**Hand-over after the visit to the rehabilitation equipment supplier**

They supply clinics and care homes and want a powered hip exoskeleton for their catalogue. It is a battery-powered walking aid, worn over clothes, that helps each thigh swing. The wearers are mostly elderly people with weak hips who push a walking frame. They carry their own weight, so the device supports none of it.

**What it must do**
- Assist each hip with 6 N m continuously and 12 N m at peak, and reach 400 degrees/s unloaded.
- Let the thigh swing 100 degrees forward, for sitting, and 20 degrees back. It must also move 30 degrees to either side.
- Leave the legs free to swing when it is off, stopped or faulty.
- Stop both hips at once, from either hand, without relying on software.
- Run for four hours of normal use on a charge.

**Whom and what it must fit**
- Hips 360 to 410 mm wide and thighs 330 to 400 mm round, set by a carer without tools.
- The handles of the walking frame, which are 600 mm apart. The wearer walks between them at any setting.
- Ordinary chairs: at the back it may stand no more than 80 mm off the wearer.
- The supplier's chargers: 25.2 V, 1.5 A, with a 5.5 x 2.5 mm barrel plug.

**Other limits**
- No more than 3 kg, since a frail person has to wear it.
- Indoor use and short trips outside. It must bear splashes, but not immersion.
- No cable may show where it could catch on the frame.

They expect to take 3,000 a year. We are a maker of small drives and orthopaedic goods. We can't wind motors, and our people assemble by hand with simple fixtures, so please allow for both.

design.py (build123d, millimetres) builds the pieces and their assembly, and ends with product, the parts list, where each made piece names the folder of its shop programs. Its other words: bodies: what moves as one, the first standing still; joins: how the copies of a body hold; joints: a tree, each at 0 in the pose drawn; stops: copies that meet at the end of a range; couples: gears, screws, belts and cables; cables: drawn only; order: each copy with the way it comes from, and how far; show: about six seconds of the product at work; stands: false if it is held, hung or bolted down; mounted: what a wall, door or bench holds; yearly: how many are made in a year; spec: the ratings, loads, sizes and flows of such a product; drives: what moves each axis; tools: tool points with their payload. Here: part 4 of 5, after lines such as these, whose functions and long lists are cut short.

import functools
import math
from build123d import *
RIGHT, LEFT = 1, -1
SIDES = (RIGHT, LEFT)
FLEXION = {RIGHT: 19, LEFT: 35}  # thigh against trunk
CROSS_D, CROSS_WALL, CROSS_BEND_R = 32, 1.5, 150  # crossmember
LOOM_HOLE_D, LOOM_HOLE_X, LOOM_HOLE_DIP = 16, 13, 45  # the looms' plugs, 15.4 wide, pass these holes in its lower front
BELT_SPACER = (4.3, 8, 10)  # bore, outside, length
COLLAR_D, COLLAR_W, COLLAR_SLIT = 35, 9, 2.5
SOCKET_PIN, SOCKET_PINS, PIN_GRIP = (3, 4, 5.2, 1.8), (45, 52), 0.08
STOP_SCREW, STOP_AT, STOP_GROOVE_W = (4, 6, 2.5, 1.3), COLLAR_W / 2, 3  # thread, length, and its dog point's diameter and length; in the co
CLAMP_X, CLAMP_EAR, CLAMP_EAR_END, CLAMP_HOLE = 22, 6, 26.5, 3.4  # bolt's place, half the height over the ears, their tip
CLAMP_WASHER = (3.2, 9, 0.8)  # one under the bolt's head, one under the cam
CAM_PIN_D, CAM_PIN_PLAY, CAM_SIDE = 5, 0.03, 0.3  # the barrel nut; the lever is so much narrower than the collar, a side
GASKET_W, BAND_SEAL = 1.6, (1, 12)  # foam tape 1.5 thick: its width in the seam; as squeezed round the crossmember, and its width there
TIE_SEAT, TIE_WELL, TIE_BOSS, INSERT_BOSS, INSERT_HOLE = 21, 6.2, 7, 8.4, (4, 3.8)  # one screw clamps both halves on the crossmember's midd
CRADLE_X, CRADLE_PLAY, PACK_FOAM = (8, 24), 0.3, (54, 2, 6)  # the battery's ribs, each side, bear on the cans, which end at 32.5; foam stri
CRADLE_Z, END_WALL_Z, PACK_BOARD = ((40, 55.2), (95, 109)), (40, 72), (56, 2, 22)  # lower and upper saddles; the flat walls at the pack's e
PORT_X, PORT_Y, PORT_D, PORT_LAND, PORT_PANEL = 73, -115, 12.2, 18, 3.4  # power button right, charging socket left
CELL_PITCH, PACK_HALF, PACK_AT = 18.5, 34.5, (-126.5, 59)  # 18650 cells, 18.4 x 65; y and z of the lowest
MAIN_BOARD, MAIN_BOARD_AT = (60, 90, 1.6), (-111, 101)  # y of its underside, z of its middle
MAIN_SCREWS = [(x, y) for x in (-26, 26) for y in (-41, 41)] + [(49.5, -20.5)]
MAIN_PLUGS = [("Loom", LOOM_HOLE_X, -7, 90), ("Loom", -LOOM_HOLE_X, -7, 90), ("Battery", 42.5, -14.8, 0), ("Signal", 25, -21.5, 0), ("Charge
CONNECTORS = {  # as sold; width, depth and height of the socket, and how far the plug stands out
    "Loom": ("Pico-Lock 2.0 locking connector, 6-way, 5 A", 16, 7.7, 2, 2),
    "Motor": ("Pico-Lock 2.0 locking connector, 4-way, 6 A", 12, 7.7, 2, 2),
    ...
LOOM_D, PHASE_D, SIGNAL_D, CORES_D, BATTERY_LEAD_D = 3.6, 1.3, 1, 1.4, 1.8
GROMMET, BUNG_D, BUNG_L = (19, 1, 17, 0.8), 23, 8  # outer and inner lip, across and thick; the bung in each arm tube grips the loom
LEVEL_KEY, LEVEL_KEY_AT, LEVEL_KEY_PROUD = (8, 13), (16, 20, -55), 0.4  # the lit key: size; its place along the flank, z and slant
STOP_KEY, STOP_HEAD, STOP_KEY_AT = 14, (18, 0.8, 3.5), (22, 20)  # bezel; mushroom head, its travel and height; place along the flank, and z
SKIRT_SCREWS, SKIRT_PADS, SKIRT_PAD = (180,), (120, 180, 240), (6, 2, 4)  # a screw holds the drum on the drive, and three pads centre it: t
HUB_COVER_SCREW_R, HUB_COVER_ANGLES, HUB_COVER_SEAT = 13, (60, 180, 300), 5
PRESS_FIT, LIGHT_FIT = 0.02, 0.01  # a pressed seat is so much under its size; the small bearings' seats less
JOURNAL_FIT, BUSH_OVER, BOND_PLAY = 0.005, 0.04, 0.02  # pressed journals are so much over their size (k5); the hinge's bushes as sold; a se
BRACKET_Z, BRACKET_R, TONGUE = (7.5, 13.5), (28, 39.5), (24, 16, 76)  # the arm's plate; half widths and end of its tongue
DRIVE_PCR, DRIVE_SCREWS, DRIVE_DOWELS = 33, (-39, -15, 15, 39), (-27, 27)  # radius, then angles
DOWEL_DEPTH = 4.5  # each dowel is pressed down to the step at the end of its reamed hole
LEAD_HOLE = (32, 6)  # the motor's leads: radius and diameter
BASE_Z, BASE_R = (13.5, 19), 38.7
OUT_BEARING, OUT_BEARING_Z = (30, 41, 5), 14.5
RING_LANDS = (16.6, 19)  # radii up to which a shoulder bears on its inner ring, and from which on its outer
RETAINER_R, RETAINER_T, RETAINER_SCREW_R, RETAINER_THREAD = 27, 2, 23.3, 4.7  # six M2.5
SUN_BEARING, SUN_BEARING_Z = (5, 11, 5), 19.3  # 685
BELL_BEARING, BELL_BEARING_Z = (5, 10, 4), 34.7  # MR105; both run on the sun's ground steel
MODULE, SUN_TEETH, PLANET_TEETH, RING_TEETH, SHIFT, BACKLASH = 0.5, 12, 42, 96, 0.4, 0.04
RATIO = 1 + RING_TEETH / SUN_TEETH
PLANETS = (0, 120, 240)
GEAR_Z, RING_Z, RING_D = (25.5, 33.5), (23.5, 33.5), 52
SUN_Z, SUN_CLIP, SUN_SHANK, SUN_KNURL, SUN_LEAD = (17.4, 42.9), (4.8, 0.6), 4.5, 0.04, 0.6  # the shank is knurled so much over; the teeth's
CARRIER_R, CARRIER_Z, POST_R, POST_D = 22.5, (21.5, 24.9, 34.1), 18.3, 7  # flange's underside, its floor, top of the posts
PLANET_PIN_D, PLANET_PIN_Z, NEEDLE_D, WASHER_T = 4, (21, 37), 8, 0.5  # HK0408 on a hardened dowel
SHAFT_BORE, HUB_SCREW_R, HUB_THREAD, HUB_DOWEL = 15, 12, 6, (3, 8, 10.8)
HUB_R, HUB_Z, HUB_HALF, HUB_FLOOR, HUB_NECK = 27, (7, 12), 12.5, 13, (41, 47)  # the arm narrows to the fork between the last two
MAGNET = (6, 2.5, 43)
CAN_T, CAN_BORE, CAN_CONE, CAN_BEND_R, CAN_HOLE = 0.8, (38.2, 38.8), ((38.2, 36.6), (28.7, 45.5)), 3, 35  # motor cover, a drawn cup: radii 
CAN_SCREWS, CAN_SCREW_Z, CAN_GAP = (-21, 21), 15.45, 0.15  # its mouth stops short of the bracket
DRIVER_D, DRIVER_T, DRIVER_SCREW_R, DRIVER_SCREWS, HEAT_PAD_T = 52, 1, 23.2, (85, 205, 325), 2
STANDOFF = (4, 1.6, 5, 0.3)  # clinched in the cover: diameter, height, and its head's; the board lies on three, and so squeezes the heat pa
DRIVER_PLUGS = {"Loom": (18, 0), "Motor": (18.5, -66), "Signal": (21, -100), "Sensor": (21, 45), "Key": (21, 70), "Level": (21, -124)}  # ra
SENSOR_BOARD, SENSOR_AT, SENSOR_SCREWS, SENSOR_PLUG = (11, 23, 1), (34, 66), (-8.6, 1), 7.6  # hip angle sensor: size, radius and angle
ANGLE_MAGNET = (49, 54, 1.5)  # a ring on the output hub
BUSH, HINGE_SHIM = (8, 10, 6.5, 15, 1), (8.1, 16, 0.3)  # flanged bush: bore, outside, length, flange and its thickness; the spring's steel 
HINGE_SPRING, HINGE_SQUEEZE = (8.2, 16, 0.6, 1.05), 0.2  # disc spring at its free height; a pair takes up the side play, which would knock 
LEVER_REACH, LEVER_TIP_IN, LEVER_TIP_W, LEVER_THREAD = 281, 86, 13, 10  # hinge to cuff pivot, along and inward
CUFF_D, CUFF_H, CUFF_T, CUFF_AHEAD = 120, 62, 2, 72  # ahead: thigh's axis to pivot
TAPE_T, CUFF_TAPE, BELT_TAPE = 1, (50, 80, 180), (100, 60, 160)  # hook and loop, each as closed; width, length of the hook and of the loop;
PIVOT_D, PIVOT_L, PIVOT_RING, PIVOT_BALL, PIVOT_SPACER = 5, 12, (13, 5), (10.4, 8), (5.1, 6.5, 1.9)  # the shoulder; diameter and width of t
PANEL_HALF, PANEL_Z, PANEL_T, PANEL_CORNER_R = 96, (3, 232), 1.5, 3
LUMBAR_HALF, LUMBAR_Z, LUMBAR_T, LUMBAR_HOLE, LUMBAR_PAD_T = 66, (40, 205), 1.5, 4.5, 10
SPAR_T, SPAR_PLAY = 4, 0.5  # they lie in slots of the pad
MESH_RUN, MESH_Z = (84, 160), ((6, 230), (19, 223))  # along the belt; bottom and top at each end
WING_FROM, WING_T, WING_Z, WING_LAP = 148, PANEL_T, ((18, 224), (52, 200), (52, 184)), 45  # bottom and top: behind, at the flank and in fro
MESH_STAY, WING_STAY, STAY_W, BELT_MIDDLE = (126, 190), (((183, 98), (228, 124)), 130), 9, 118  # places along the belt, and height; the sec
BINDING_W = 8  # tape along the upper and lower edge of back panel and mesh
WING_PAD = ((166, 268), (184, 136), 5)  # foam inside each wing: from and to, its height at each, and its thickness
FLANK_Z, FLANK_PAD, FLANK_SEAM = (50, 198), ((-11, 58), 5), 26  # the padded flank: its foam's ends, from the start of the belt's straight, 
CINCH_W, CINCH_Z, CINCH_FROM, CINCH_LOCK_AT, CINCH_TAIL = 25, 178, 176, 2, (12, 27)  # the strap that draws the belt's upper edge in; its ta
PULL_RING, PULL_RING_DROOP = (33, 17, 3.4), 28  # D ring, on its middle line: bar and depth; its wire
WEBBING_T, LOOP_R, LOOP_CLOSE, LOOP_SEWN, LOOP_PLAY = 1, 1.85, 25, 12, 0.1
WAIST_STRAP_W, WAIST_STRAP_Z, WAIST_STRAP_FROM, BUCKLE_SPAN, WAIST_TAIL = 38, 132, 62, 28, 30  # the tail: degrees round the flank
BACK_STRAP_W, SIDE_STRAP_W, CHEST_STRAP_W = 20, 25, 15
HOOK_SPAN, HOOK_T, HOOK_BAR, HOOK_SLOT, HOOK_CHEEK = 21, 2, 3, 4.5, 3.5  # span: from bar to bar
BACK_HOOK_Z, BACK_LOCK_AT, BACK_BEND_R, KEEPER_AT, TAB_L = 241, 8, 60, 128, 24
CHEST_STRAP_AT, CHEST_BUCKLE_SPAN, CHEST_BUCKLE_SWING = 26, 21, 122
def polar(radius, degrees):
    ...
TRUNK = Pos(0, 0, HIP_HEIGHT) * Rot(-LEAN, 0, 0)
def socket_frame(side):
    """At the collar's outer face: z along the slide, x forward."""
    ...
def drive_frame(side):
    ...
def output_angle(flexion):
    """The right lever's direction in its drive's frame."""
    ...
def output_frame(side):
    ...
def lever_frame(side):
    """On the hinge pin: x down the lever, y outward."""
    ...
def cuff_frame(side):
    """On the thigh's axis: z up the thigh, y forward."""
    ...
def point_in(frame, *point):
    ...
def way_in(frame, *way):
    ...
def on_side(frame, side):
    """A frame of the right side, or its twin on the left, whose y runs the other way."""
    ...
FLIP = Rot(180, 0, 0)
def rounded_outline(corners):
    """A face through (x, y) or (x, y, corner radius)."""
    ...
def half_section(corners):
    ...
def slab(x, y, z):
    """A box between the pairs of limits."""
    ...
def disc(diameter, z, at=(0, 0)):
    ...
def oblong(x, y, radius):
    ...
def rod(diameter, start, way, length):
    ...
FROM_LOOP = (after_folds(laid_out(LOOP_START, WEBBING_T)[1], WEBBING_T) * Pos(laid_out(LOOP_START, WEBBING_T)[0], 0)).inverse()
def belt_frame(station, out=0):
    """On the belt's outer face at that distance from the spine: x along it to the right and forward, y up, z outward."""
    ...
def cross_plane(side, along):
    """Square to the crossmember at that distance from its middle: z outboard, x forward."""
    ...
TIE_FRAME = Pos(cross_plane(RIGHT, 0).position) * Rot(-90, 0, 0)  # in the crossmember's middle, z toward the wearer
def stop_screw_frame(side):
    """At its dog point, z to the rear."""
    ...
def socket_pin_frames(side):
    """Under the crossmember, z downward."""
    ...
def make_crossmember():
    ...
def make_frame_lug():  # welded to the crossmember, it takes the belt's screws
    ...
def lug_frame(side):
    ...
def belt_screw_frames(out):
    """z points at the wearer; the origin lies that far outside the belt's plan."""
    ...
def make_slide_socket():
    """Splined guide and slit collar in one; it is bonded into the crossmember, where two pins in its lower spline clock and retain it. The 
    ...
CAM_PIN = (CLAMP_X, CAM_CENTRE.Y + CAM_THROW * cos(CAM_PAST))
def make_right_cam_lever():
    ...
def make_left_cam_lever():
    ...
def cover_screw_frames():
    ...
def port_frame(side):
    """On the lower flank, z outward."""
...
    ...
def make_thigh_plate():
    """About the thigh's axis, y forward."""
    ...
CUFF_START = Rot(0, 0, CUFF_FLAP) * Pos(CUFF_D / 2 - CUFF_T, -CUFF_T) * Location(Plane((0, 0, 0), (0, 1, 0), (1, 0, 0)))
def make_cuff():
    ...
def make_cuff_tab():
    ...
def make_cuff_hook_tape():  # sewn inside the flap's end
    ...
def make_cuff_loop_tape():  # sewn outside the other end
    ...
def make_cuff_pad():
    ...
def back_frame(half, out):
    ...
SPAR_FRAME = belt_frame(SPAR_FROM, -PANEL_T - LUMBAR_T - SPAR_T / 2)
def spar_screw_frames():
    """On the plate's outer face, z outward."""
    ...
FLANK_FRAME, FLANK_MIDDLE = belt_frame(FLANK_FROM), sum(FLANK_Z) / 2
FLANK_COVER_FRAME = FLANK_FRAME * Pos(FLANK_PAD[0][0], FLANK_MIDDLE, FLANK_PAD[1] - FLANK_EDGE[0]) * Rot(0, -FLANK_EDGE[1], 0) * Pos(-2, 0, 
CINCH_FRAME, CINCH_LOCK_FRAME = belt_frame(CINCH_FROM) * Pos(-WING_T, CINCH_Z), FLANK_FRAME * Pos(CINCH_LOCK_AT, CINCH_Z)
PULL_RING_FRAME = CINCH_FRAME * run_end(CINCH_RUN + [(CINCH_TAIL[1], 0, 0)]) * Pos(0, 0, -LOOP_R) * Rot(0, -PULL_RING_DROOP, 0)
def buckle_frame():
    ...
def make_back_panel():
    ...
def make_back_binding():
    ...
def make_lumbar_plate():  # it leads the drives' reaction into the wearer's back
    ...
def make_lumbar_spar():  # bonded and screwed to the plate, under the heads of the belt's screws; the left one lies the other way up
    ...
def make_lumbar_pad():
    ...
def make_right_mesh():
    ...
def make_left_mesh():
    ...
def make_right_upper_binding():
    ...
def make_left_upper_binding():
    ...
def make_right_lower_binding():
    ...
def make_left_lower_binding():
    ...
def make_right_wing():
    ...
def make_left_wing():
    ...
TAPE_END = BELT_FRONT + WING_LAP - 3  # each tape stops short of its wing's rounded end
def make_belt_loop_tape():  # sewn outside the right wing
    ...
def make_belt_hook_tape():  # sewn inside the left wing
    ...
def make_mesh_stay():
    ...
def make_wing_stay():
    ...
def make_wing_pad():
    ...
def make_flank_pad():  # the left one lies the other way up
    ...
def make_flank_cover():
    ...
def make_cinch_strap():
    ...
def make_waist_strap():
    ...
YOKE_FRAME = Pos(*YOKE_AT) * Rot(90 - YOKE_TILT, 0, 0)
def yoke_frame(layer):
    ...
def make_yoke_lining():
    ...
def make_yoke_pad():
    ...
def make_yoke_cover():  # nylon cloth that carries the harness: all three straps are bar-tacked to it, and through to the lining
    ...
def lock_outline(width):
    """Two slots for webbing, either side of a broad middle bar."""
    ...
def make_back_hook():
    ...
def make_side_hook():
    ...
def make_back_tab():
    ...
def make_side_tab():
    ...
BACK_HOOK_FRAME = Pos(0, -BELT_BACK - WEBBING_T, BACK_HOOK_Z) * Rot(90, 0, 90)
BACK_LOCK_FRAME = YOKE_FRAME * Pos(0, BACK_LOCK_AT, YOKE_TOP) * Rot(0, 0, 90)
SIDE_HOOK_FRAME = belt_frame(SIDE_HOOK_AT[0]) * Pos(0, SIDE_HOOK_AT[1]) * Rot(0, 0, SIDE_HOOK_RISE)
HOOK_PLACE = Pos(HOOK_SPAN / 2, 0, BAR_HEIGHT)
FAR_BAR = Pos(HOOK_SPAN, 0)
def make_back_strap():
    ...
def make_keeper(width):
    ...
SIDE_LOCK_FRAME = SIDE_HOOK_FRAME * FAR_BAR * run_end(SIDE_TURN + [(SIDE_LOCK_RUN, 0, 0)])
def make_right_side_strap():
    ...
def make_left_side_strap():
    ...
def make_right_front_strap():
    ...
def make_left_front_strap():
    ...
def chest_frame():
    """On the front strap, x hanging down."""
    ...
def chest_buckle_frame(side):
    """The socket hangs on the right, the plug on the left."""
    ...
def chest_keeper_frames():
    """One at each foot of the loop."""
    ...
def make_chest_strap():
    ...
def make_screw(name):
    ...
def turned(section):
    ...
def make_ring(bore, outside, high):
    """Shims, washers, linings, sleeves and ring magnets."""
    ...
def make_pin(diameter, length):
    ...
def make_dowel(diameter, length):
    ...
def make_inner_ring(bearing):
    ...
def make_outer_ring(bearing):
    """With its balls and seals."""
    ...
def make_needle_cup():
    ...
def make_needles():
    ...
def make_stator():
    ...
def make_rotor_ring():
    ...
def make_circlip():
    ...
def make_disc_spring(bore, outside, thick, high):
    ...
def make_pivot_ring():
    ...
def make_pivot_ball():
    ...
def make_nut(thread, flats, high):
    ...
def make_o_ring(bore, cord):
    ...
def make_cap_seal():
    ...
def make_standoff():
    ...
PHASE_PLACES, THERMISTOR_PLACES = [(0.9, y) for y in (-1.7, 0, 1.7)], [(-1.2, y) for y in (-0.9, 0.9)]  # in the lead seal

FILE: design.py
def make_lead_seal():
    with BuildPart() as seal:
        add(disc(LEAD_HOLE[1], (0, BASE_Z[1] - BASE_Z[0])))
        add([disc(d, (0, 6), at) for d, places in ((PHASE_D, PHASE_PLACES), (SIGNAL_D, THERMISTOR_PLACES)) for at in places], mode=Mode.SUBTRACT)
    return seal.part


def make_grommet():
    """As it lies in the crossmember's wall, about the tube's axis."""
    outer, outer_t, inner, inner_t = GROMMET
    bore, way = CROSS_D - 2 * CROSS_WALL, (*polar(1, -LOOM_HOLE_DIP), 0)
    with BuildPart() as grommet:
        for across, small, large in ((inner, bore - 2 * inner_t, bore), (LOOM_HOLE_D, bore, CROSS_D), (outer, CROSS_D, CROSS_D + 2 * outer_t)):
            add(rod(across, (0, 0, 0), way, CROSS_D) & (disc(large, (-outer, outer)) - disc(small, (-outer, outer))))
        add(rod(LOOM_D, (0, 0, 0), way, CROSS_D), mode=Mode.SUBTRACT)
    return grommet.part


def make_battery_foam():
    with BuildPart() as strip:
        Box(*PACK_FOAM)
    return strip.part


def make_flanged_bush():
    shaft, outside, long, flange, thick = BUSH
    bore, seat = shaft / 2 + 0.015, (outside + BUSH_OVER) / 2
    return turned([(bore, thick, 0.3), (flange / 2, thick), (flange / 2, 0), (seat, 0), (seat, thick - long, 0.3), (bore, thick - long)])


def make_stop_screw():
    d, long, dog, dog_l = STOP_SCREW
    with BuildPart() as screw:
        revolve(half_section([(0, 0), (dog / 2, 0), (dog / 2, dog_l), (d / 2, dog_l, 0.4), (d / 2, long, 0.4), (0, long)]), Axis.Z)
        with BuildSketch(Plane.XY.offset(long)):
            RegularPolygon(1, 6, major_radius=False)
        extrude(amount=-1.5, mode=Mode.SUBTRACT)
    return screw.part


def make_shoulder_screw():
    with BuildPart() as screw:
        revolve(half_section([(0, -8), (2, -8, 0.4), (2, -2), (1.5, -2), (1.5, 0), (PIVOT_D / 2, 0), (PIVOT_D / 2, PIVOT_L), (4.5, PIVOT_L), (4.5, PIVOT_L + 4, 0.4), (0, PIVOT_L + 4)]), Axis.Z)
        with BuildSketch(Plane.XY.offset(PIVOT_L + 4)):
            RegularPolygon(1.25, 6, major_radius=False)
        extrude(amount=-2, mode=Mode.SUBTRACT)
    return screw.part


def make_barrel_nut():
    with BuildPart() as nut:
        Cylinder(CAM_PIN_D / 2, COLLAR_W - 1)
        add(rod(3, (0, -3, 0), (0, 1, 0), 6), mode=Mode.SUBTRACT)
    return nut.part


def make_socket_pin():
    d, long, head, high = SOCKET_PIN
    shank = (d + PIN_GRIP) / 2
    return turned([(0, -long), (shank, -long, 0.4), (shank, 0), (head / 2, 0), (0.4 * head, 0.6 * high), (0.2 * head, high), (0, high)])


def make_level_key():
    with BuildPart() as key:
        add(key_shape(*LEVEL_KEY, LEVEL_KEY_PROUD))
        fillet(key.edges().group_by(Axis.Z)[-1], LEVEL_KEY_PROUD)
    return key.part


def make_stop_key():
    head, travel, high = STOP_HEAD
    with BuildPart() as key:
        with BuildSketch(Plane.XZ):
            with BuildLine():
                crown = TangentArc((0, travel + high), (head / 2, travel + 1), tangent=(1, 0))
                Polyline(crown @ 1, (head / 2, travel), (head / 4, travel), (head / 4, 0), (0, 0), crown @ 0)
            make_face()
        revolve(axis=Axis.Z)
        add(key_shape(STOP_KEY, STOP_KEY, 0))
    return key.part


def make_battery_pack():
    """Six cells in shrink sleeve, with the protection board on its back."""
    with BuildPart() as pack:
        with BuildSketch(Plane.YZ):
            with Locations(cell_places()[1::3]):
                SlotCenterToCenter(2 * CELL_PITCH, CELL_PITCH, rotation=90)
        extrude(amount=PACK_HALF, both=True)
        with Locations((0, PACK_REAR - PACK_BOARD[1] / 2, cell_places()[4][1])):
            Box(*PACK_BOARD)
    return pack.part


def make_power_button():
    with BuildPart() as button:
        revolve(half_section([(0, -18), (5, -18), (5, -12), (6, -12), (6, 0), (7, 0), (7, 1.5, 0.8), (4.6, 1.5), (4.6, 0.5), (4.5, 0.5), (4.5, 1.8, 0.25), (0, 1.8)]), Axis.Z)
        add(each_side((2.25, 2.75), (-1.1, 1.1), (-23, -18)))
    return button.part


def make_charging_socket():
    with BuildPart() as socket:
        revolve(half_section([(0, -14), (6, -14), (6, 0), (6.9, 0), (6.9, 2, 0.5), (3.15, 2), (3.15, -8), (1.2, -8), (1.2, 1, 0.4), (0, 1)]), Axis.Z)
        add(each_side((2.3, 2.7), (-1.1, 1.1), (-18.5, -14)))
    return socket.part


def make_socket(kind):
    """It lies on the board, its mouth toward +x."""
    _, wide, deep, high, _ = CONNECTORS[kind]
    with BuildPart() as socket:
        add(slab((-deep / 2, deep / 2), (-wide / 2, wide / 2), (0, high)))
        add(slab((1 - deep / 2, deep / 2), (0.6 - wide / 2, wide / 2 - 0.6), (0.3, high - 0.3)), mode=Mode.SUBTRACT)
    return socket.part


def make_plug(kind):
    _, wide, deep, high, out = CONNECTORS[kind]
    half = (wide + PRESS_FIT) / 2 - 0.6
    with BuildPart() as plug:
        add(slab((1 - deep / 2, deep / 2), (-half, half), (0.3, high - 0.3)))
        add(slab((deep / 2, deep / 2 + out), (0.3 - wide / 2, wide / 2 - 0.3), (0.1, high)))
    return plug.part


def make_pull_ring():
    """Its bar lies along y, and its bow points along x."""
    bar, deep, wire = PULL_RING
    path = rounded_outline([(0, -bar / 2, wire), (deep, -bar / 2, deep - wire - 0.5), (deep, bar / 2, deep - wire - 0.5), (0, bar / 2, wire)]).outer_wire()
    with BuildPart() as ring:
        with BuildSketch(Plane(path @ 0, z_dir=path % 0)):
            Circle(wire / 2)
        sweep(path=path)
    return ring.part


def make_ladder_lock(width):
    with BuildPart() as lock:
        extrude(lock_outline(width), HOOK_T / 2, both=True)
        for y in (width / 2 + 0.5, -width / 2 - 0.5 - HOOK_CHEEK):
            extrude(Plane.XZ.offset(-y) * oblong((-HOOK_SPAN / 2, HOOK_SPAN / 2), (-2, 2.5), 2), -HOOK_CHEEK)  # cheeks
    return lock.part


def make_buckle_socket(width, span):
    """Side-release buckle: its bars lie span to each side of the origin."""
    half, mouth = width / 2 + 2.75, span / 3
    with BuildPart() as socket:
        extrude(oblong((HOOK_BAR / 2 + HOOK_SLOT - span, mouth), (-half, half), 2), 3.8, both=True)
        extrude(oblong((-span - HOOK_BAR / 2, 0), (-half, half), 2), HOOK_T / 2, both=True)
        add(slab((HOOK_BAR / 2 - span, HOOK_BAR / 2 + HOOK_SLOT - span), (-width / 2 - 0.5, width / 2 + 0.5), (-5, 5)), mode=Mode.SUBTRACT)
        add(slab((8 - span, mouth), (2 - half, half - 2), (-2.5, 2.5)), mode=Mode.SUBTRACT)
        add([disc(span / 2, (-5, 5), (-span / 6, side * half)) for side in SIDES], mode=Mode.SUBTRACT)  # fingers reach the prongs here
    return socket.part


def make_buckle_plug(width, span):
    half, mouth = width / 2 + 2.75, span / 3
    with BuildPart() as plug:
        extrude(oblong((mouth, span + HOOK_BAR / 2), (-half, half), 2), HOOK_T / 2, both=True)
        add(slab((mouth, span - HOOK_BAR / 2 - HOOK_SLOT), (-half, half), (-3.8, 3.8)))
        add(slab((span - HOOK_BAR / 2 - HOOK_SLOT, span - HOOK_BAR / 2), (-width / 2 - 0.5, width / 2 + 0.5), (-5, 5)), mode=Mode.SUBTRACT)
        add(slab((9 - span, mouth), (-1.5, 1.5), (-2.3, 2.3)))
        for side in SIDES:
            prong = [(mouth, half - 4.6), (mouth, half - 2.1), (-span / 12, half - 2.1), (-span / 12, half - 0.5), (-span / 4, half - 0.5), (9 - span, half - 4.6)]
            extrude(rounded_outline([(x, side * y) for x, y in prong]), 2.3, both=True)
    return plug.part


def make_insert():
    return turned([(1.5, 0), (2, 0), (2, -3), (1.5, -3)])


# ================================================================ places; the right side's copies come first
def placed(piece, frames):
    return [TRUNK * frame * piece for frame in frames]


def in_each(frame_of, *places):
    return [frame_of(side) * place for side in SIDES for place in places or [Location()]]


def both(*frames):
    return [on_side(frame, side) for side in SIDES for frame in frames]


def upright_pair(frame):
    """Of a flat piece, whose left copy is turned over."""
    return [frame, on_side(frame, LEFT) * FLIP]


def at_z(z, *points):
    return [Pos(*point, z) for point in points or [(0, 0)]]


def from_inside(z, *points):
    """Screws whose heads face the wearer."""
    return [place * FLIP for place in at_z(z, *points)]


def rotor_frame(side):
    return drive_frame(side) * Rot(0, 0, side * output_angle(FLEXION[side]) * RATIO)


def planet_frames(side):
    roll = 180 / PLANET_TEETH - side * output_angle(FLEXION[side]) * RING_TEETH / PLANET_TEETH
    return [output_frame(side) * Pos(*at, GEAR_Z[0]) * Rot(0, 0, angle + roll) for at, angle in zip(PINS, PLANETS)]


def sensor_board_frame(side):
    return drive_frame(side) * sensor_frame(side)


def driver_plug(kind):
    radius, angle = DRIVER_PLUGS[kind]
    return Rot(0, 0, angle) * Pos(radius, 0, DRIVER_Z + DRIVER_T)


SENSOR_PLUG_FRAME = Pos(0, SENSOR_PLUG, SENSOR_BOARD[2]) * Rot(0, 0, 90)


def main_plugs(kind):
    _, _, deep, high, _ = CONNECTORS[kind]
    upright = Location(Plane((0, -high / 2, deep / 2), (0, 0, 1), (0, 1, 0))) if kind == "Battery" else Location()
    return [MAIN_FRAME * Pos(x, y, MAIN_BOARD[2]) * Rot(0, 0, turn) * upright for name, x, y, turn in MAIN_PLUGS if name == kind]


def connector_frames(kind):
    """Those on the drivers, then on the sensors, then on the main board."""
    return (in_each(drive_frame, driver_plug(kind)) if kind in DRIVER_PLUGS else []) + in_each(sensor_board_frame, SENSOR_PLUG_FRAME) * (kind == "Sensor") + main_plugs(kind)


def clamp_frames(y):
    """On the clamp's bolt, z downward."""
    return both(socket_frame(RIGHT) * Pos(CLAMP_X, y, -COLLAR_W / 2) * Rot(90, 0, 0))


PIVOT_FRAME = Pos(LEVER_REACH, -LEVER_TIP_IN, 0) * Rot(90, 0, 0)
PORT_NUT, BUTTON_FRAME = Pos(0, 0, -PORT_PANEL) * FLIP, port_frame(RIGHT) * Rot(0, 0, 90)
FLANKS, BINDING_FRAME = (Location(), FLIP), belt_frame(PANEL_HALF + WEBBING_T, -PANEL_T)
MESH_FRAME, WING_FRAME = belt_frame(MESH_RUN[0], -PANEL_T - WEBBING_T), belt_frame(WING_FROM, -WING_T) * Pos(-WING_T, 0)
SIDE_STRAP_FRAME, FRONT_STRAP_FRAME = SIDE_HOOK_FRAME * FAR_BAR * FROM_LOOP, SIDE_LOCK_FRAME * FAR_BAR * FROM_LOOP
BEFORE_BAR = Pos(-TAB_L, 0)
SCREWS = {
    "Belt screw": "ISO7380 M4x22", "Tie screw": "ISO4762 M3x40", "Cover screw": "TAPPING 2.9x13", "Main board screw": "TAPPING 2.2x6", "Clamp bolt": "ISO4762 M3x22",
    "Drive screw": "ISO7380 M3x10", "Motor cover screw": "ISO7045 M2x5", "Driver screw": "ISO7045 M2x4", "Sensor screw": "ISO7045 M2x5", "Carrier screw": "ISO10642 M2.5x8",
    "Shroud screw": "TAPPING 2.9x16", "Arm screw": "TAPPING 2.2x9.5", "Skirt screw": "ISO7045 M2x6", "Retainer screw": "ISO10642 M2.5x6", "Hub screw": "ISO7380 M3x10",
    "Hinge bolt": "ISO7380 M4x30", "Hub cover screw": "ISO7045 M2x6", "Hinge cover screw": "TAPPING 2.2x9.5", "Spar screw": "ISO10642 M2x5",
}


def screws(name, frames):
    return placed(make_screw(SCREWS[name]), frames)


if __name__ == "__main__":
    planets = planet_frames(RIGHT) + planet_frames(LEFT)
    assembly = Compound(children=[
        TRUNK * make_crossmember(),  # Crossmember-1
        *placed(make_frame_lug(), in_each(lug_frame)),  # Frame lug
        *placed(make_grommet(), [cross_plane(side, LOOM_HOLE_X) * Rot(90 - 90 * side, 0, 0) for side in SIDES]),  # Grommet
        *placed(make_ring(CROSS_D, CROSS_D + 2 * BAND_SEAL[0], BAND_SEAL[1]), in_each(socket_frame, *from_inside(-COLLAR_W))),  # Sealing band

        *placed(make_slide_socket(), in_each(socket_frame)),  # Slide socket
        *placed(make_socket_pin(), socket_pin_frames(RIGHT) + socket_pin_frames(LEFT)),  # Socket pin
        TRUNK * socket_frame(RIGHT) * make_right_cam_lever(),  # Right cam lever-1
        TRUNK * socket_frame(LEFT) * make_left_cam_lever(),  # Left cam lever-1
        *placed(make_barrel_nut(), both(socket_frame(RIGHT) * Pos(*CAM_PIN, -COLLAR_W / 2))),  # Barrel nut
        *placed(make_ring(*CLAMP_WASHER), clamp_frames(-CLAMP_EAR)),  # Clamp washer
        *placed(make_ring(*CLAMP_WASHER), clamp_frames(CLAMP_EAR + CLAMP_WASHER[2])),  # Cam washer
        *screws("Clamp bolt", clamp_frames(-CLAMP_EAR - CLAMP_WASHER[2])),  # Clamp bolt
        *placed(make_stop_screw(), in_each(stop_screw_frame)),  # Stop screw
        *screws("Tie screw", [TIE_FRAME * Pos(0, 0, TIE_SEAT)]),  # Tie screw
        TRUNK * make_inner_shell(),  # Inner shell-1
        TRUNK * make_lumbar_cover(),  # Lumbar cover-1
        TRUNK * make_upper_gasket(),  # Upper gasket-1
        TRUNK * make_lower_gasket(),  # Lower gasket-1
        *placed(make_insert(), [TIE_FRAME * Pos(0, 0, -CROSS_D / 2)]),  # Insert
        *screws("Cover screw", [frame * Pos(0, 0, 2.5) for frame in cover_screw_frames()]),  # Cover screw
        TRUNK * make_battery_pack(),  # Battery pack-1
        *placed(make_battery_foam(), [Pos(0, PACK_REAR - PACK_FOAM[1] / 2, z) for z in foam_heights()]),  # Battery foam
        TRUNK * MAIN_FRAME * make_main_board(),  # Main board-1
        *screws("Main board screw", [MAIN_FRAME * place for place in at_z(MAIN_BOARD[2], *MAIN_SCREWS)]),  # Main board screw
        TRUNK * BUTTON_FRAME * make_power_button(),  # Power button-1
        TRUNK * port_frame(RIGHT) * PORT_NUT * make_nut(12, 14, 2),  # Button nut-1
        TRUNK * port_frame(LEFT) * make_charging_socket(),  # Charging socket-1
        TRUNK * port_frame(LEFT) * PORT_NUT * make_nut(12, 14, 2),  # Socket nut-1

        TRUNK * drive_frame(RIGHT) * make_right_arm_tube(),  # Right arm tube-1
        TRUNK * drive_frame(LEFT) * make_left_arm_tube(),  # Left arm tube-1
        *placed(make_ring(LOOM_D, BUNG_D, BUNG_L), in_each(socket_frame, *from_inside(0))),  # Loom bung
        *placed(make_arm_bracket(), [drive_frame(side) * Pos(0, 0, sum(BRACKET_Z) / 2) * Rot(90 - 90 * side, 0, 0) for side in SIDES]),  # Arm bracket
        *placed(make_stop_pad(), both(*(drive_frame(RIGHT) * stop_frame(end) for end in (0, 1)))),  # Stop pad
        TRUNK * drive_frame(RIGHT) * make_right_inner_cover(),  # Right inner cover-1
        TRUNK * drive_frame(LEFT) * make_left_inner_cover(),  # Left inner cover-1
        TRUNK * drive_frame(RIGHT) * make_right_outer_cover(),  # Right outer cover-1
        TRUNK * drive_frame(LEFT) * make_left_outer_cover(),  # Left outer cover-1
        *screws("Shroud screw", in_each(drive_frame, *from_inside(SHROUD_SEAT, *SHROUD_PLACES))),  # Shroud screw
        *screws("Arm screw", in_each(drive_frame, *from_inside(ARM_SEAT, *ARM_PLACES))),  # Arm screw
        *screws("Skirt screw", in_each(drive_frame, *(can_screw_frame(angle) * Pos(0, 0, SKIRT_PAD[1]) for angle in SKIRT_SCREWS))),  # Skirt screw
        *placed(make_long_wiper(), in_each(drive_frame)),  # Long wiper
        *placed(make_short_wiper(), in_each(drive_frame)),  # Short wiper
        *placed(make_hub_cover(), in_each(output_frame)),  # Hub cover
        *screws("Hub cover screw", in_each(output_frame, *from_inside(HUB_COVER_SEAT, *HUB_COVER_SCREWS))),  # Hub cover screw
        *placed(make_hinge_cover(), in_each(output_frame)),  # Hinge cover
        *screws("Hinge cover screw", in_each(output_frame, *from_inside(NOSE_SEAT, *NOSE_PLACES))),  # Hinge cover screw
        *placed(make_stop_key(), [drive_frame(side) * stop_key_frame(side) for side in SIDES]),  # Stop key
        TRUNK * drive_frame(RIGHT) * level_key_frame() * make_level_key(),  # Level key-1
        *placed(make_cap_seal(), in_each(drive_frame, CAP_FRAME)),  # Cap seal
        *placed(make_drive_cap(), in_each(drive_frame, CAP_FRAME)),  # Drive cap
        *placed(make_sensor_board(), in_each(sensor_board_frame)),  # Sensor board
        *screws("Sensor screw", in_each(sensor_board_frame, *(Pos(0, y, SENSOR_BOARD[2]) for y in SENSOR_SCREWS))),  # Sensor screw

        *placed(make_drive_housing(), in_each(drive_frame)),  # Drive housing
        *placed(make_dowel(3, 10), in_each(drive_frame, *at_z(BASE_Z[0] + DOWEL_DEPTH - 10, *DRIVE_DOWEL_PLACES))),  # Drive dowel
        *screws("Drive screw", in_each(drive_frame, *from_inside(BRACKET_Z[0], *(polar(DRIVE_PCR, a) for a in DRIVE_SCREWS)))),  # Drive screw
        *placed(make_outer_ring(OUT_BEARING), in_each(drive_frame, *at_z(OUT_BEARING_Z))),  # Output bearing outer
        *placed(make_inner_ring(OUT_BEARING), in_each(output_frame, *at_z(OUT_BEARING_Z))),  # Output bearing inner
        *placed(make_bearing_retainer(), in_each(drive_frame, *from_inside(OUT_BEARING_Z))),  # Bearing retainer
        *screws("Retainer screw", in_each(drive_frame, *from_inside(OUT_BEARING_Z - RETAINER_T, *RETAINER_SCREWS))),  # Retainer screw
        *placed(make_ring(*(2 * r for r in RING_LANDS), RETAINER_T), in_each(drive_frame, *at_z(OUT_BEARING_Z - RETAINER_T - 0.1))),  # Output seal
        *placed(make_dowel(2, 6), in_each(drive_frame, *at_z(RING_Z[0] - DOWEL_DEPTH, *RING_PINS))),  # Ring pin
        *placed(make_ring_gear(), in_each(drive_frame)),  # Ring gear
        *placed(make_stator(), in_each(drive_frame)),  # Stator
        *placed(make_lead_seal(), in_each(drive_frame, Pos(LEAD_HOLE[0], 0, BASE_Z[0]))),  # Lead seal
        *placed(make_o_ring(76, 1), in_each(drive_frame, *at_z(sum(BASE_GROOVE[1]) / 2))),  # Housing seal
        *placed(make_carrier(), in_each(output_frame)),  # Carrier
        *placed(make_outer_ring(SUN_BEARING), in_each(output_frame, *at_z(SUN_BEARING_Z))),  # Sun bearing outer
        *placed(make_inner_ring(SUN_BEARING), in_each(rotor_frame, *at_z(SUN_BEARING_Z))),  # Sun bearing inner
        *placed(make_dowel(PLANET_PIN_D, PLANET_PIN_Z[1] - PLANET_PIN_Z[0]), in_each(output_frame, *at_z(PLANET_PIN_Z[0], *PINS))),  # Planet pin
        *placed(make_ring(PLANET_PIN_D + 0.05, NEEDLE_D, WASHER_T), in_each(output_frame, *at_z(CARRIER_Z[1], *PINS), *at_z(CARRIER_Z[2] - WASHER_T, *PINS))),  # Planet shim
        *placed(make_planet_gear(), planets),  # Planet gear
        *placed(make_needle_cup(), planets),  # Needle cup
        *placed(make_needles(), planets),  # Needle cage
        *placed(make_carrier_plate(), in_each(output_frame)),  # Carrier plate
        *screws("Carrier screw", in_each(output_frame, *at_z(PLATE_TOP, *POSTS))),  # Carrier screw
        *placed(make_outer_ring(BELL_BEARING), in_each(output_frame, *at_z(BELL_BEARING_Z))),  # Bell bearing outer
        *placed(make_inner_ring(BELL_BEARING), in_each(rotor_frame, *at_z(BELL_BEARING_Z))),  # Bell bearing inner
        *placed(make_sun_gear(), in_each(rotor_frame)),  # Sun gear
        *placed(make_rotor_bell(), in_each(rotor_frame)),  # Rotor bell
        *placed(make_rotor_ring(), in_each(rotor_frame)),  # Rotor ring
        *placed(make_pin(*MAGNET[:2]), in_each(rotor_frame, *at_z(MAGNET[2]))),  # Encoder magnet
        *placed(make_circlip(), in_each(rotor_frame, *at_z(SUN_BEARING_Z - SUN_CLIP[1]))),  # Circlip
        *placed(make_output_hub(), in_each(output_frame)),  # Output hub
        *placed(make_ring(*ANGLE_MAGNET), in_each(output_frame, *from_inside(HUB_Z[0]))),  # Angle magnet
        *placed(make_dowel(*HUB_DOWEL[:2]), in_each(output_frame, *at_z(CARRIER_END + DOWEL_DEPTH - HUB_DOWEL[1], HUB_DOWEL_AT))),  # Hub dowel
        *screws("Hub screw", in_each(output_frame, *from_inside(HUB_Z[0], *HUB_SCREWS))),  # Hub screw
        *placed(make_motor_cover(), in_each(drive_frame)),  # Motor cover
        *screws("Motor cover screw", in_each(drive_frame, *map(can_screw_frame, CAN_SCREWS))),  # Motor cover screw
        *placed(make_heat_pad(), in_each(drive_frame, *at_z(CAN_TOP))),  # Heat pad
        *placed(make_standoff(), in_each(drive_frame, *at_z(CAN_TOP, *DRIVER_HOLES))),  # Standoff
        *placed(make_driver_board(), in_each(drive_frame, *at_z(DRIVER_Z))),  # Driver board
        *screws("Driver screw", in_each(drive_frame, *at_z(DRIVER_Z + DRIVER_T, *DRIVER_HOLES))),  # Driver screw

        *placed(make_socket("Loom"), connector_frames("Loom")),  # Loom header
        *placed(make_plug("Loom"), connector_frames("Loom")),  # Loom plug
        *placed(make_socket("Motor"), connector_frames("Motor")),  # Motor header
        *placed(make_plug("Motor"), connector_frames("Motor")),  # Motor plug
        *placed(make_socket("Charger"), connector_frames("Charger")),  # Charger header
        *placed(make_plug("Charger"), connector_frames("Charger")),  # Charger plug
        *placed(make_socket("Battery"), connector_frames("Battery")),  # Battery header
        *placed(make_plug("Battery"), connector_frames("Battery")),  # Battery plug
        *placed(make_socket("Sensor"), connector_frames("Sensor")),  # Sensor header
        *placed(make_plug("Sensor"), connector_frames("Sensor")),  # Sensor plug
        *placed(make_socket("Key"), connector_frames("Key")),  # Key header
        *placed(make_plug("Key"), connector_frames("Key")),  # Key plug
        *placed(make_socket("Level"), connector_frames("Level")),  # Level header
        *placed(make_plug("Level"), connector_frames("Level")[:1]),  # Level plug
        *placed(make_socket("Signal"), connector_frames("Signal")),  # Signal header
        *placed(make_plug("Signal"), connector_frames("Signal")),  # Signal plug

        *placed(make_flanged_bush(), in_each(output_frame, bush_frame(LEFT), bush_frame(RIGHT))),  # Hinge bush
        *placed(make_ring(*HINGE_SHIM), in_each(lever_frame, *(flank * Pos(0, 0, SPRING_SEAT - HINGE_SHIM[2]) for flank in FLANKS))),  # Hinge shim
        *placed(make_disc_spring(*HINGE_SPRING), in_each(lever_frame, *(flank * Pos(0, 0, SPRING_SEAT) for flank in FLANKS))),  # Hinge spring
        *placed(make_hinge_trunnion(), in_each(lever_frame, *FLANKS)),  # Hinge trunnion
        *screws("Hinge bolt", in_each(lever_frame, *at_z(TRUNNION_END))),  # Hinge bolt
        *placed(make_nut(4, 7, 3.2), in_each(lever_frame, *from_inside(-TRUNNION_END))),  # Hinge nut
        *placed(make_thigh_lever(), in_each(lever_frame)),  # Thigh lever
        *placed(make_ring(*PIVOT_SPACER), in_each(lever_frame, *(PIVOT_FRAME * Pos(0, 0, z) for z in ((PIVOT_L - PIVOT_BALL[1]) / 2 - PIVOT_SPACER[2], (PIVOT_L + PIVOT_BALL[1]) / 2)))),  # Pivot spacer
        *placed(make_pivot_ball(), in_each(lever_frame, PIVOT_FRAME * Pos(0, 0, PIVOT_L / 2))),  # Pivot ball
        *placed(make_pivot_ring(), in_each(cuff_frame, Pos(0, CUFF_AHEAD, 0) * Rot(0, 90, 0))),  # Pivot ring
        *placed(make_shoulder_screw(), in_each(lever_frame, PIVOT_FRAME)),  # Shoulder screw
        *placed(make_thigh_plate(), in_each(cuff_frame)),  # Thigh plate
        *placed(make_cuff(), in_each(cuff_frame, CUFF_START)),  # Cuff
        *placed(make_cuff_tab(), in_each(cuff_frame)),  # Cuff tab
        *placed(make_cuff_hook_tape(), in_each(cuff_frame)),  # Cuff hook tape
        *placed(make_cuff_loop_tape(), in_each(cuff_frame)),  # Cuff loop tape
        *placed(make_cuff_pad(), in_each(cuff_frame)),  # Cuff pad

        TRUNK * back_frame(PANEL_HALF, -PANEL_T) * make_back_panel(),  # Back panel-1
        *placed(make_back_binding(), [Pos(0, 0, z) * back_frame(PANEL_HALF, 0) for z in (PANEL_Z[1] - BINDING_W, PANEL_Z[0])]),  # Back binding
        TRUNK * back_frame(LUMBAR_HALF, -PANEL_T - LUMBAR_T) * make_lumbar_plate(),  # Lumbar plate-1
        *placed(make_lumbar_spar(), upright_pair(SPAR_FRAME)),  # Lumbar spar
        *screws("Spar screw", spar_screw_frames()),  # Spar screw
        TRUNK * back_frame(LUMBAR_HALF, -PANEL_T - LUMBAR_T - LUMBAR_PAD_T) * make_lumbar_pad(),  # Lumbar pad-1
        *placed(make_ring(*BELT_SPACER), [frame * FLIP for frame in belt_screw_frames(-PANEL_T)]),  # Belt spacer
        *screws("Belt screw", belt_screw_frames(-PANEL_T - LUMBAR_T - SPAR_T)),  # Belt screw
        TRUNK * MESH_FRAME * make_right_mesh(),  # Right mesh-1
        TRUNK * on_side(MESH_FRAME, LEFT) * make_left_mesh(),  # Left mesh-1
        TRUNK * BINDING_FRAME * make_right_upper_binding(),  # Right upper binding-1
        TRUNK * on_side(BINDING_FRAME, LEFT) * make_left_upper_binding(),  # Left upper binding-1
        TRUNK * BINDING_FRAME * make_right_lower_binding(),  # Right lower binding-1
        TRUNK * on_side(BINDING_FRAME, LEFT) * make_left_lower_binding(),  # Left lower binding-1
        TRUNK * WING_FRAME * make_right_wing(),  # Right wing-1
        TRUNK * on_side(WING_FRAME, LEFT) * make_left_wing(),  # Left wing-1
        TRUNK * belt_frame(TAPE_END - BELT_TAPE[2]) * Pos(0, BELT_MIDDLE) * make_belt_loop_tape(),  # Belt loop tape-1
        TRUNK * on_side(belt_frame(TAPE_END - BELT_TAPE[1], TAPE_T) * Pos(0, BELT_MIDDLE), LEFT) * make_belt_hook_tape(),  # Belt hook tape-1
        *placed(make_mesh_stay(), both(belt_frame(MESH_STAY[0], -PANEL_T) * Pos(0, BELT_MIDDLE))),  # Mesh stay
        *placed(make_wing_stay(), both(*(belt_frame(station, out) * Pos(0, z) for (station, z), out in zip(WING_STAY[0], (0, FLANK_PAD[1] + WEBBING_T))))),  # Wing stay
        *placed(make_wing_pad(), both(belt_frame(WING_PAD[0][0], -WING_T - WING_PAD[2]) * Pos(-WING_T, FLANK_MIDDLE))),  # Wing pad
        *placed(make_flank_pad(), upright_pair(FLANK_FRAME * Pos(0, 0, FLANK_PAD[1] / 2))),  # Flank pad
        *placed(make_flank_cover(), both(FLANK_COVER_FRAME)),  # Flank cover
        *placed(make_cinch_strap(), both(CINCH_FRAME)),  # Cinch strap
        *placed(make_ladder_lock(CINCH_W), both(CINCH_LOCK_FRAME * HOOK_PLACE)),  # Cinch lock
        *placed(make_pull_ring(), both(PULL_RING_FRAME)),  # Pull ring
        *placed(make_waist_strap(), both(belt_frame(WAIST_STRAP_FROM) * Pos(0, WAIST_STRAP_Z))),  # Waist strap
        TRUNK * buckle_frame() * make_buckle_socket(WAIST_STRAP_W, BUCKLE_SPAN),  # Waist buckle socket-1
        TRUNK * buckle_frame() * make_buckle_plug(WAIST_STRAP_W, BUCKLE_SPAN),  # Waist buckle plug-1

        TRUNK * YOKE_FRAME * make_yoke_lining(),  # Yoke lining-1
        TRUNK * yoke_frame("pad") * make_yoke_pad(),  # Yoke pad-1
        TRUNK * yoke_frame("cover") * make_yoke_cover(),  # Yoke cover-1
        *placed(make_back_tab(), [BACK_HOOK_FRAME * BEFORE_BAR, BACK_LOCK_FRAME * FAR_BAR * Rot(0, 0, 180) * BEFORE_BAR]),  # Back tab
        TRUNK * BACK_HOOK_FRAME * HOOK_PLACE * make_back_hook(),  # Back hook-1
        TRUNK * BACK_HOOK_FRAME * FAR_BAR * FROM_LOOP * make_back_strap(),  # Back strap-1
        TRUNK * BACK_HOOK_FRAME * FAR_BAR * Pos(KEEPER_AT, 0) * make_keeper(BACK_STRAP_W),  # Strap keeper-1
        TRUNK * BACK_LOCK_FRAME * HOOK_PLACE * make_ladder_lock(BACK_STRAP_W),  # Back ladder lock-1
        *placed(make_side_tab(), both(SIDE_HOOK_FRAME * BEFORE_BAR, CINCH_LOCK_FRAME * FAR_BAR * Rot(0, 0, 180) * BEFORE_BAR)),  # Side tab
        *placed(make_side_hook(), upright_pair(SIDE_HOOK_FRAME * HOOK_PLACE)),  # Side hook
        TRUNK * SIDE_STRAP_FRAME * make_right_side_strap(),  # Right side strap-1
        TRUNK * on_side(SIDE_STRAP_FRAME, LEFT) * make_left_side_strap(),  # Left side strap-1
        *placed(make_ladder_lock(SIDE_STRAP_W), both(SIDE_LOCK_FRAME * HOOK_PLACE)),  # Side ladder lock
        TRUNK * FRONT_STRAP_FRAME * make_right_front_strap(),  # Right front strap-1
        TRUNK * on_side(FRONT_STRAP_FRAME, LEFT) * make_left_front_strap(),  # Left front strap-1
        *placed(make_chest_strap(), both(chest_frame())),  # Chest strap
        *placed(make_keeper(CHEST_STRAP_W), both(*chest_keeper_frames())),  # Chest keeper
        TRUNK * chest_buckle_frame(RIGHT) * make_buckle_socket(CHEST_STRAP_W, CHEST_BUCKLE_SPAN),  # Chest buckle socket-1
        TRUNK * chest_buckle_frame(LEFT) * make_buckle_plug(CHEST_STRAP_W, CHEST_BUCKLE_SPAN),  # Chest buckle plug-1
    ])


# ================================================================ product
HAND = {RIGHT: "Right", LEFT: "Left"}
GLOSS_GREY, BLACK_CLOTH = "#6c6c70 paint", "#1b1b1d fabric"


def of(side, name, count=1):
    """That side's copies of a piece; "~" stands for Right or Left."""
    if name.startswith("~"):
        return [f"{HAND[side]} {name[1:]}-1"]
    return [f"{name}-{k + 1 + count * (side == LEFT)}" for k in range(count)]


def one(side, name):
    return of(side, name)[0]


def several(side, *names):
    return [copy for name in names for copy in (of(side, *name) if isinstance(name, tuple) else of(side, name))]


def every(name, count=2):
    return [f"{name}-{k + 1}" for k in range(count)]


def connector(kind, number):
    return [f"{kind} header-{number}", f"{kind} plug-{number}"]


def driver_connectors(side):
    """Both boards are alike; the left one's level header stays empty."""
    return [connector(kind, 1 + (side == LEFT))[:2 - (kind == "Level" and side == LEFT)] for kind in DRIVER_PLUGS]


def sensor_connector(side):
    return connector("Sensor", 3 + (side == LEFT))


PLUGGED_LATER = ("Loom", "Battery", "Level")  # their plugs have steps of their own; the others' leads are laid with the board
MAIN_CONNECTORS = [connector(kind, number) for kind, number in (("Loom", 3), ("Loom", 4), ("Battery", 1), ("Signal", 3), ("Charger", 1))]


def spot(frame, *point):
    return [round(v, 4) for v in point_in(TRUNK * frame, *point or (0, 0, 0))]


def toward(frame, *way):
    return [round(v, 6) for v in way_in(TRUNK * frame, *way).normalized()]


def made(material, finish, *names, **words):
    handed_names = [full for name in names for full in ([f"{hand} {name[1:]}" for hand in HAND.values()] if name.startswith("~") else [name])]
    return {name: {"folder": name.lower().replace(" ", "_"), "material": material, "finish": finish, **words} for name in handed_names}


def bought(sold_as, material, finish, grams, **words):
    return {"bought": sold_as, "material": material, "finish": finish, "grams": grams, **words}


def thread(male, d, pitch, start, end):
    return [{"male": male, "d": d, "pitch": pitch, "from": start, "to": end}]


PIECES = {
    **made("PC-ABS V0", GLOSS_GREY, "Lumbar cover", "Drive cap"),
    **made("PC-ABS V0", "#303034 plastic", "Inner shell", "~inner cover", "~outer cover", "Hub cover", "Hinge cover"),
    **made("PA6-GF30", "#303034 plastic", "Thigh plate"),
    **made("aluminium A380", GLOSS_GREY, "~cam lever"),
    **made("aluminium A380", "aluminium", "Rotor bell"),
    **made("aluminium 7075-T6", "#303034 anodised aluminium", "Slide socket"),  # hard anodised; its bore is greased
    **made("aluminium 6061-T6", "black anodised aluminium", "Crossmember", "Frame lug", "~arm tube", "Arm bracket"),
    **made("aluminium 7075-T6", "#38383c anodised aluminium", "Thigh lever"),
    **made("aluminium 7075-T6", "aluminium", "Drive housing", "Bearing retainer", "Carrier", "Carrier plate", "Output hub"),
    **made("aluminium 5052-H32", "aluminium", "Motor cover"),
    **made("case-hardening steel 16MnCr5", "steel", "Sun gear", "Planet gear"),  # gears and needles run in grease
    **made("alloy steel 42CrMo4", "steel", "Ring gear"),
    **made("stainless steel 303", "stainless steel", "Hinge trunnion"),
    **made("stainless steel 304", "stainless steel", "Back hook", "Side hook"),
    **made("FR4", "green", "Main board", "Driver board", "Sensor board"),

    **made("TPU", "black rubber", "Stop pad"),
    **made("silicone", "grey rubber", "Heat pad"),
    **made("aluminium 7075-T6", "black anodised aluminium", "Lumbar plate", "Lumbar spar"),
    **made("foam", "#202022 fabric", "Lumbar pad", "Cuff pad", "Yoke pad", "Wing pad", "Flank pad"),
    **made("fabric", "#27272a fabric", "Back panel", "~wing", "Yoke lining", "Yoke cover", "Mesh stay", "Wing stay", "Cuff tab", "Flank cover"),
    **made("fabric", "#202425 fabric", "~mesh"),
    **made("fabric", BLACK_CLOTH, "Cuff", "Waist strap", "Back tab", "Back strap", "Side tab", "~side strap", "~front strap", "Chest strap", "Cinch strap", "Back binding", "~upper binding", "~lower binding"),
    **{name: {"bought": size} for name, size in SCREWS.items()},  # those in metal are set with medium threadlocker
    "Insert": {"bought": "INSERT M3x3"},
    "Hinge nut": {"bought": "ISO4032 M4"},
    **dict.fromkeys(("Clamp washer", "Cam washer"), bought("large washer DIN 9021 M3, 3.2 x 9 x 0.8, A2", "stainless steel 304", "stainless steel", 0.35)),
    "Encoder magnet": {"bought": "MAGNET 6x2.5"},  # magnetised across its diameter
    "Housing seal": {"bought": "ORING 76x1"},
    "Barrel nut": bought("cross dowel barrel nut M3, 5 x 8", "stainless steel 303", "stainless steel", 1, threads=thread(False, 3, 0.5, [0, -2.5, 0], [0, 2.5, 0])),
    "Stop screw": bought("dog point set screw M4 x 6, ISO 4028, A2, with locking patch", "stainless steel 304", "stainless steel", 0.35, threads=thread(True, 4, 0.7, [0, 0, STOP_SCREW[3]], [0, 0, STOP_SCREW[1]])),
    "Belt spacer": bought("round spacer M4 x 10, bore 4.3, outside 8", "aluminium", "aluminium", 1),
    "Upper gasket": bought("closed-cell foam sealing tape 1.6 x 1.5, cut to length", "foam", "black rubber", 0.1),
    "Lower gasket": bought("closed-cell foam sealing tape 1.6 x 1.5, cut to length", "foam", "black rubber", 0.1),
    "Sealing band": bought("closed-cell foam sealing tape 12 x 1.5, cut to length", "foam", "black rubber", 0.2),
    "Battery foam": bought("self-adhesive foam strip 6 x 3, cut to length", "foam", "black rubber", 0.15),
    "Grommet": bought("slit grommet for a 16 mm hole in 1.5 mm sheet, for a 3.6 cable", "rubber EPDM", "black rubber", 0.8),
    "Loom bung": bought("slit cable sealing insert 23 x 8, one hole of 3.6", "rubber EPDM", "black rubber", 3),
    "Battery pack": bought("lithium-ion battery pack 6S1P 18650, 21.6 V 3 Ah, 15 A, with protection and balancing board, fuse and thermistor", "lithium-ion cells", "blue plastic", 300),
    "Power button": bought("panel push button 12 mm, latching, flush, 2 A", "stainless steel 304", "stainless steel", 5.8, threads=thread(True, 12, 0.75, [0, 0, 0], [0, 0, -12])),
    "Button nut": bought("thin panel nut M12x0.75, hexagon 14, 2 thick, brass", "brass", "nickel", 1, threads=thread(False, 12, 0.75, [0, 0, 0], [0, 0, 2])),
    "Charging socket": bought("sealed charging socket for a 5.5 x 2.5 barrel plug, M12, 30 V 5 A", "pa6, glass-filled", "black plastic", 2.6, threads=thread(True, 12, 1, [0, 0, 0], [0, 0, -14])),
    "Socket nut": bought("thin panel nut M12x1, hexagon 14, 2 thick, brass", "brass", "nickel", 1, threads=thread(False, 12, 1, [0, 0, 0], [0, 0, 2])),
    "Stop key": bought("sealed stop key, red mushroom head 18 on a 12 body, momentary, normally closed, lit 3 V", "PC", "#d01818 plastic", 1.5),
    "Level key": bought("sealed key 8 x 13, momentary, normally open, with a one-wire RGB lamp 3.3 V", "PC", "#ff2a2a plastic", 0.4),
    "Socket pin": bought("grooved pin 3 x 4, round head, steel, ISO 8746", "free-cutting steel", "zinc steel", 0.4),
    "Long wiper": bought("self-adhesive felt tape 1.6 x 1.5, cut to length", "felt", "black fabric", 0.15),
    "Short wiper": bought("self-adhesive felt tape 1.6 x 1.5, cut to length", "felt", "black fabric", 0.05),
    **{f"{place} {kind} tape": bought(f"sew-on {kind} tape, polyamide, {wide} wide, cut to {long}", "fabric", BLACK_CLOTH, round(wide * long * 300e-6, 1))  # 300 g/m2
       for place, (wide, *lengths) in (("Cuff", CUFF_TAPE), ("Belt", BELT_TAPE)) for kind, long in zip(("hook", "loop"), lengths)},
    "Output seal": bought("greased felt sealing ring 33 x 38 x 2", "felt", "grey fabric", 0.2),
    "Cap seal": bought("O-ring 87 x 1, NBR", "rubber NBR", "black rubber", 0.3),
    "Lead seal": bought("five-wire sealing plug 6 x 5.5", "silicone", "black rubber", 0.2),
    "Stator": bought("frameless outer-rotor brushless motor 75 x 10, 36 slots, 42 magnets, 0.7 N m, 1.4 N m peak at 5.6 A, with thermistor", "electrical steel and copper", "copper", 100),
    "Rotor ring": bought("frameless outer-rotor brushless motor 75 x 10, 36 slots, 42 magnets, 0.7 N m, 1.4 N m peak at 5.6 A, with thermistor", "steel and neodymium", "nickel", 46),
    "Output bearing outer": bought("crossed roller bearing RAU3005, 30 x 41 x 5", "bearing steel 100Cr6", "bright steel", 13),
    "Output bearing inner": bought("crossed roller bearing RAU3005, 30 x 41 x 5", "bearing steel 100Cr6", "bright steel", 7),
    "Sun bearing outer": bought("ball bearing 685-2RS, 5 x 11 x 5", "bearing steel 100Cr6", "bright steel", 1.3),
    "Sun bearing inner": bought("ball bearing 685-2RS, 5 x 11 x 5", "bearing steel 100Cr6", "bright steel", 0.7),
    "Bell bearing outer": bought("ball bearing MR105-2Z, 5 x 10 x 4", "bearing steel 100Cr6", "bright steel", 0.8),
    "Bell bearing inner": bought("ball bearing MR105-2Z, 5 x 10 x 4", "bearing steel 100Cr6", "bright steel", 0.4),
    "Needle cup": bought("needle roller bearing HK0408, open ends", "case-hardened sheet steel", "bright steel", 0.88),
    "Needle cage": bought("needle roller bearing HK0408, open ends", "bearing steel 100Cr6 needles in a steel cage", "bright steel", 0.72),
    "Planet pin": bought("hardened dowel pin 4 m6 x 16, steel, ISO 8734", "hardened steel", "bright steel", 1.55),
    "Ring pin": bought("hardened dowel pin 2 m6 x 6, steel, ISO 8734", "hardened steel", "bright steel", 0.15),
    "Drive dowel": bought("hardened dowel pin 3 m6 x 10, steel, ISO 8734", "hardened steel", "bright steel", 0.55),
    "Hub dowel": bought("hardened dowel pin 3 m6 x 8, steel, ISO 8734", "hardened steel", "bright steel", 0.44),
    "Planet shim": bought("shim ring 4 x 8 x 0.5, steel, DIN 988", "spring steel", "bright steel", 0.15),
    "Hinge shim": bought("shim ring 8 x 16 x 0.3, stainless steel", "stainless steel 304", "stainless steel", 0.35),
    "Standoff": bought("self-clinching standoff M2, 4 across, 1.6 high, for 0.8 sheet, steel", "free-cutting steel", "zinc steel", 0.2, threads=thread(False, 2, 0.4, [0, 0, -CAN_T - STANDOFF[3]], [0, 0, STANDOFF[1]])),
    "Circlip": bought("shaft circlip DIN 471 5 x 0.6, groove 4.8 x 0.7", "spring steel", "blackened spring steel", 0.09, flexible=True),
    "Angle magnet": bought("ring magnet 54 x 49 x 1.5, magnetised across, bonded neodymium", "neodymium", "dark grey paint", 3.6),
    "Hinge bush": bought("flanged plain bush 8 x 10 x 6.5, flange 15, plastic", "filled pa6 with solid lubricant", "dark grey plastic", 0.4),
    "Hinge spring": bought("Belleville spring washer 16 x 8.2 x 0.6, 1.05 high, 280 N at 0.85", "spring steel 51CrV4", "phosphated, dark grey", 0.7, flexible=True),
    **{name: bought("spherical plain bearing 5 x 13, ball 8 wide, plastic, preloaded to 0.1 N m of friction", "filled pa6 with solid lubricant", "dark grey plastic", 0.5) for name in ("Pivot ring", "Pivot ball")},
    "Pivot spacer": bought("spacer 5.1 x 6.5 x 1.9, A2", "stainless steel 304", "stainless steel", 0.2),
    "Shoulder screw": bought("shoulder screw 5 x 12, M4, 12.9, with locking patch", "alloy steel 12.9", "blackened steel", 4.3, threads=thread(True, 4, 0.7, [0, 0, -2], [0, 0, -8])),
    **{f"{kind} {half}": bought(f"{half} of {sold_as}" if kind in PLUGGED_LATER else sold_as, "PA6 and tinned brass", "yellow plastic" if kind == "Battery" else "white plastic", round(wide * deep * high / 900, 1))
       for kind, (sold_as, wide, deep, high, _) in CONNECTORS.items() for half in ("header", "plug")},
    "Waist buckle socket": bought("side-release buckle for 38 mm webbing, adjustable at both ends, acetal", "pom", "black plastic", 6.4),
    "Waist buckle plug": bought("side-release buckle for 38 mm webbing, adjustable at both ends, acetal", "pom", "black plastic", 5.6),
    "Chest buckle socket": bought("socket of a side-release buckle 15 mm with adjusting bar, acetal, black", "pom", "black plastic", 1.3),
    "Chest buckle plug": bought("plug of a side-release buckle 15 mm with adjusting bar, acetal, black", "pom", "black plastic", 1.1),
    "Back ladder lock": bought("ladder lock 20 mm, acetal, black", "pom", "black plastic", 2),
    **dict.fromkeys(("Side ladder lock", "Cinch lock"), bought("ladder lock 25 mm, acetal, black", "pom", "black plastic", 2.4)),
    "Pull ring": bought("D ring 30 mm, acetal, black", "pom", "black plastic", 1.1),
    "Chest keeper": bought("elastic webbing keeper 15 mm", "rubber", "black rubber", 0.4),
    "Strap keeper": bought("elastic webbing keeper 20 mm", "rubber", "black rubber", 1),
}


def body(side, name):
    return f"{HAND[side].lower()} {name}"


def side_bodies(side):
    arm = several(side, "~arm tube", "Loom bung", "Arm bracket", ("Stop pad", 2), "~inner cover", "~outer cover", ("Shroud screw", 2), ("Arm screw", 2), "Skirt screw", "Stop key", "Cap seal", "Drive cap",
                  "Long wiper", "Short wiper", "Sensor board", ("Sensor screw", 2), "Drive housing", ("Drive dowel", 2), ("Drive screw", 4), "Output bearing outer", "Bearing retainer", ("Retainer screw", 6), "Output seal",
                  ("Ring pin", 2), "Ring gear", "Stator", "Lead seal", "Housing seal", "Motor cover", ("Motor cover screw", 2), "Heat pad", ("Standoff", 3), "Driver board", ("Driver screw", 3))
    # Balls, rollers and seals ride with a bearing's outer ring, and the needles with their cup
    bodies = {
        "cam lever": of(side, "~cam lever"),
        "arm": arm + sum(driver_connectors(side), sensor_connector(side)) + ["Level key-1"] * (side == RIGHT),
        "hub": several(side, "Carrier", "Output bearing inner", "Sun bearing outer", ("Planet pin", 3), ("Planet shim", 6), "Carrier plate", ("Carrier screw", 3), "Bell bearing outer",
                       "Output hub", "Hub dowel", ("Hub screw", 6), "Angle magnet", ("Hinge bush", 2), "Hub cover", ("Hub cover screw", 3), "Hinge cover", ("Hinge cover screw", 2)),
        "rotor": several(side, "Rotor bell", "Sun gear", "Rotor ring", "Encoder magnet", "Sun bearing inner", "Bell bearing inner", "Circlip"),
        **{f"planet {k + 1}": [of(side, name, 3)[k] for name in ("Planet gear", "Needle cup", "Needle cage")] for k in range(3)},
        "lever": several(side, "Thigh lever", ("Hinge trunnion", 2), ("Hinge shim", 2), ("Hinge spring", 2), "Hinge bolt", "Hinge nut", ("Pivot spacer", 2), "Pivot ball", "Shoulder screw"),
        "cuff": several(side, "Thigh plate", "Pivot ring", "Cuff", "Cuff tab", "Cuff pad", "Cuff hook tape", "Cuff loop tape"),
    }
    return {body(side, name): copies for name, copies in bodies.items()}
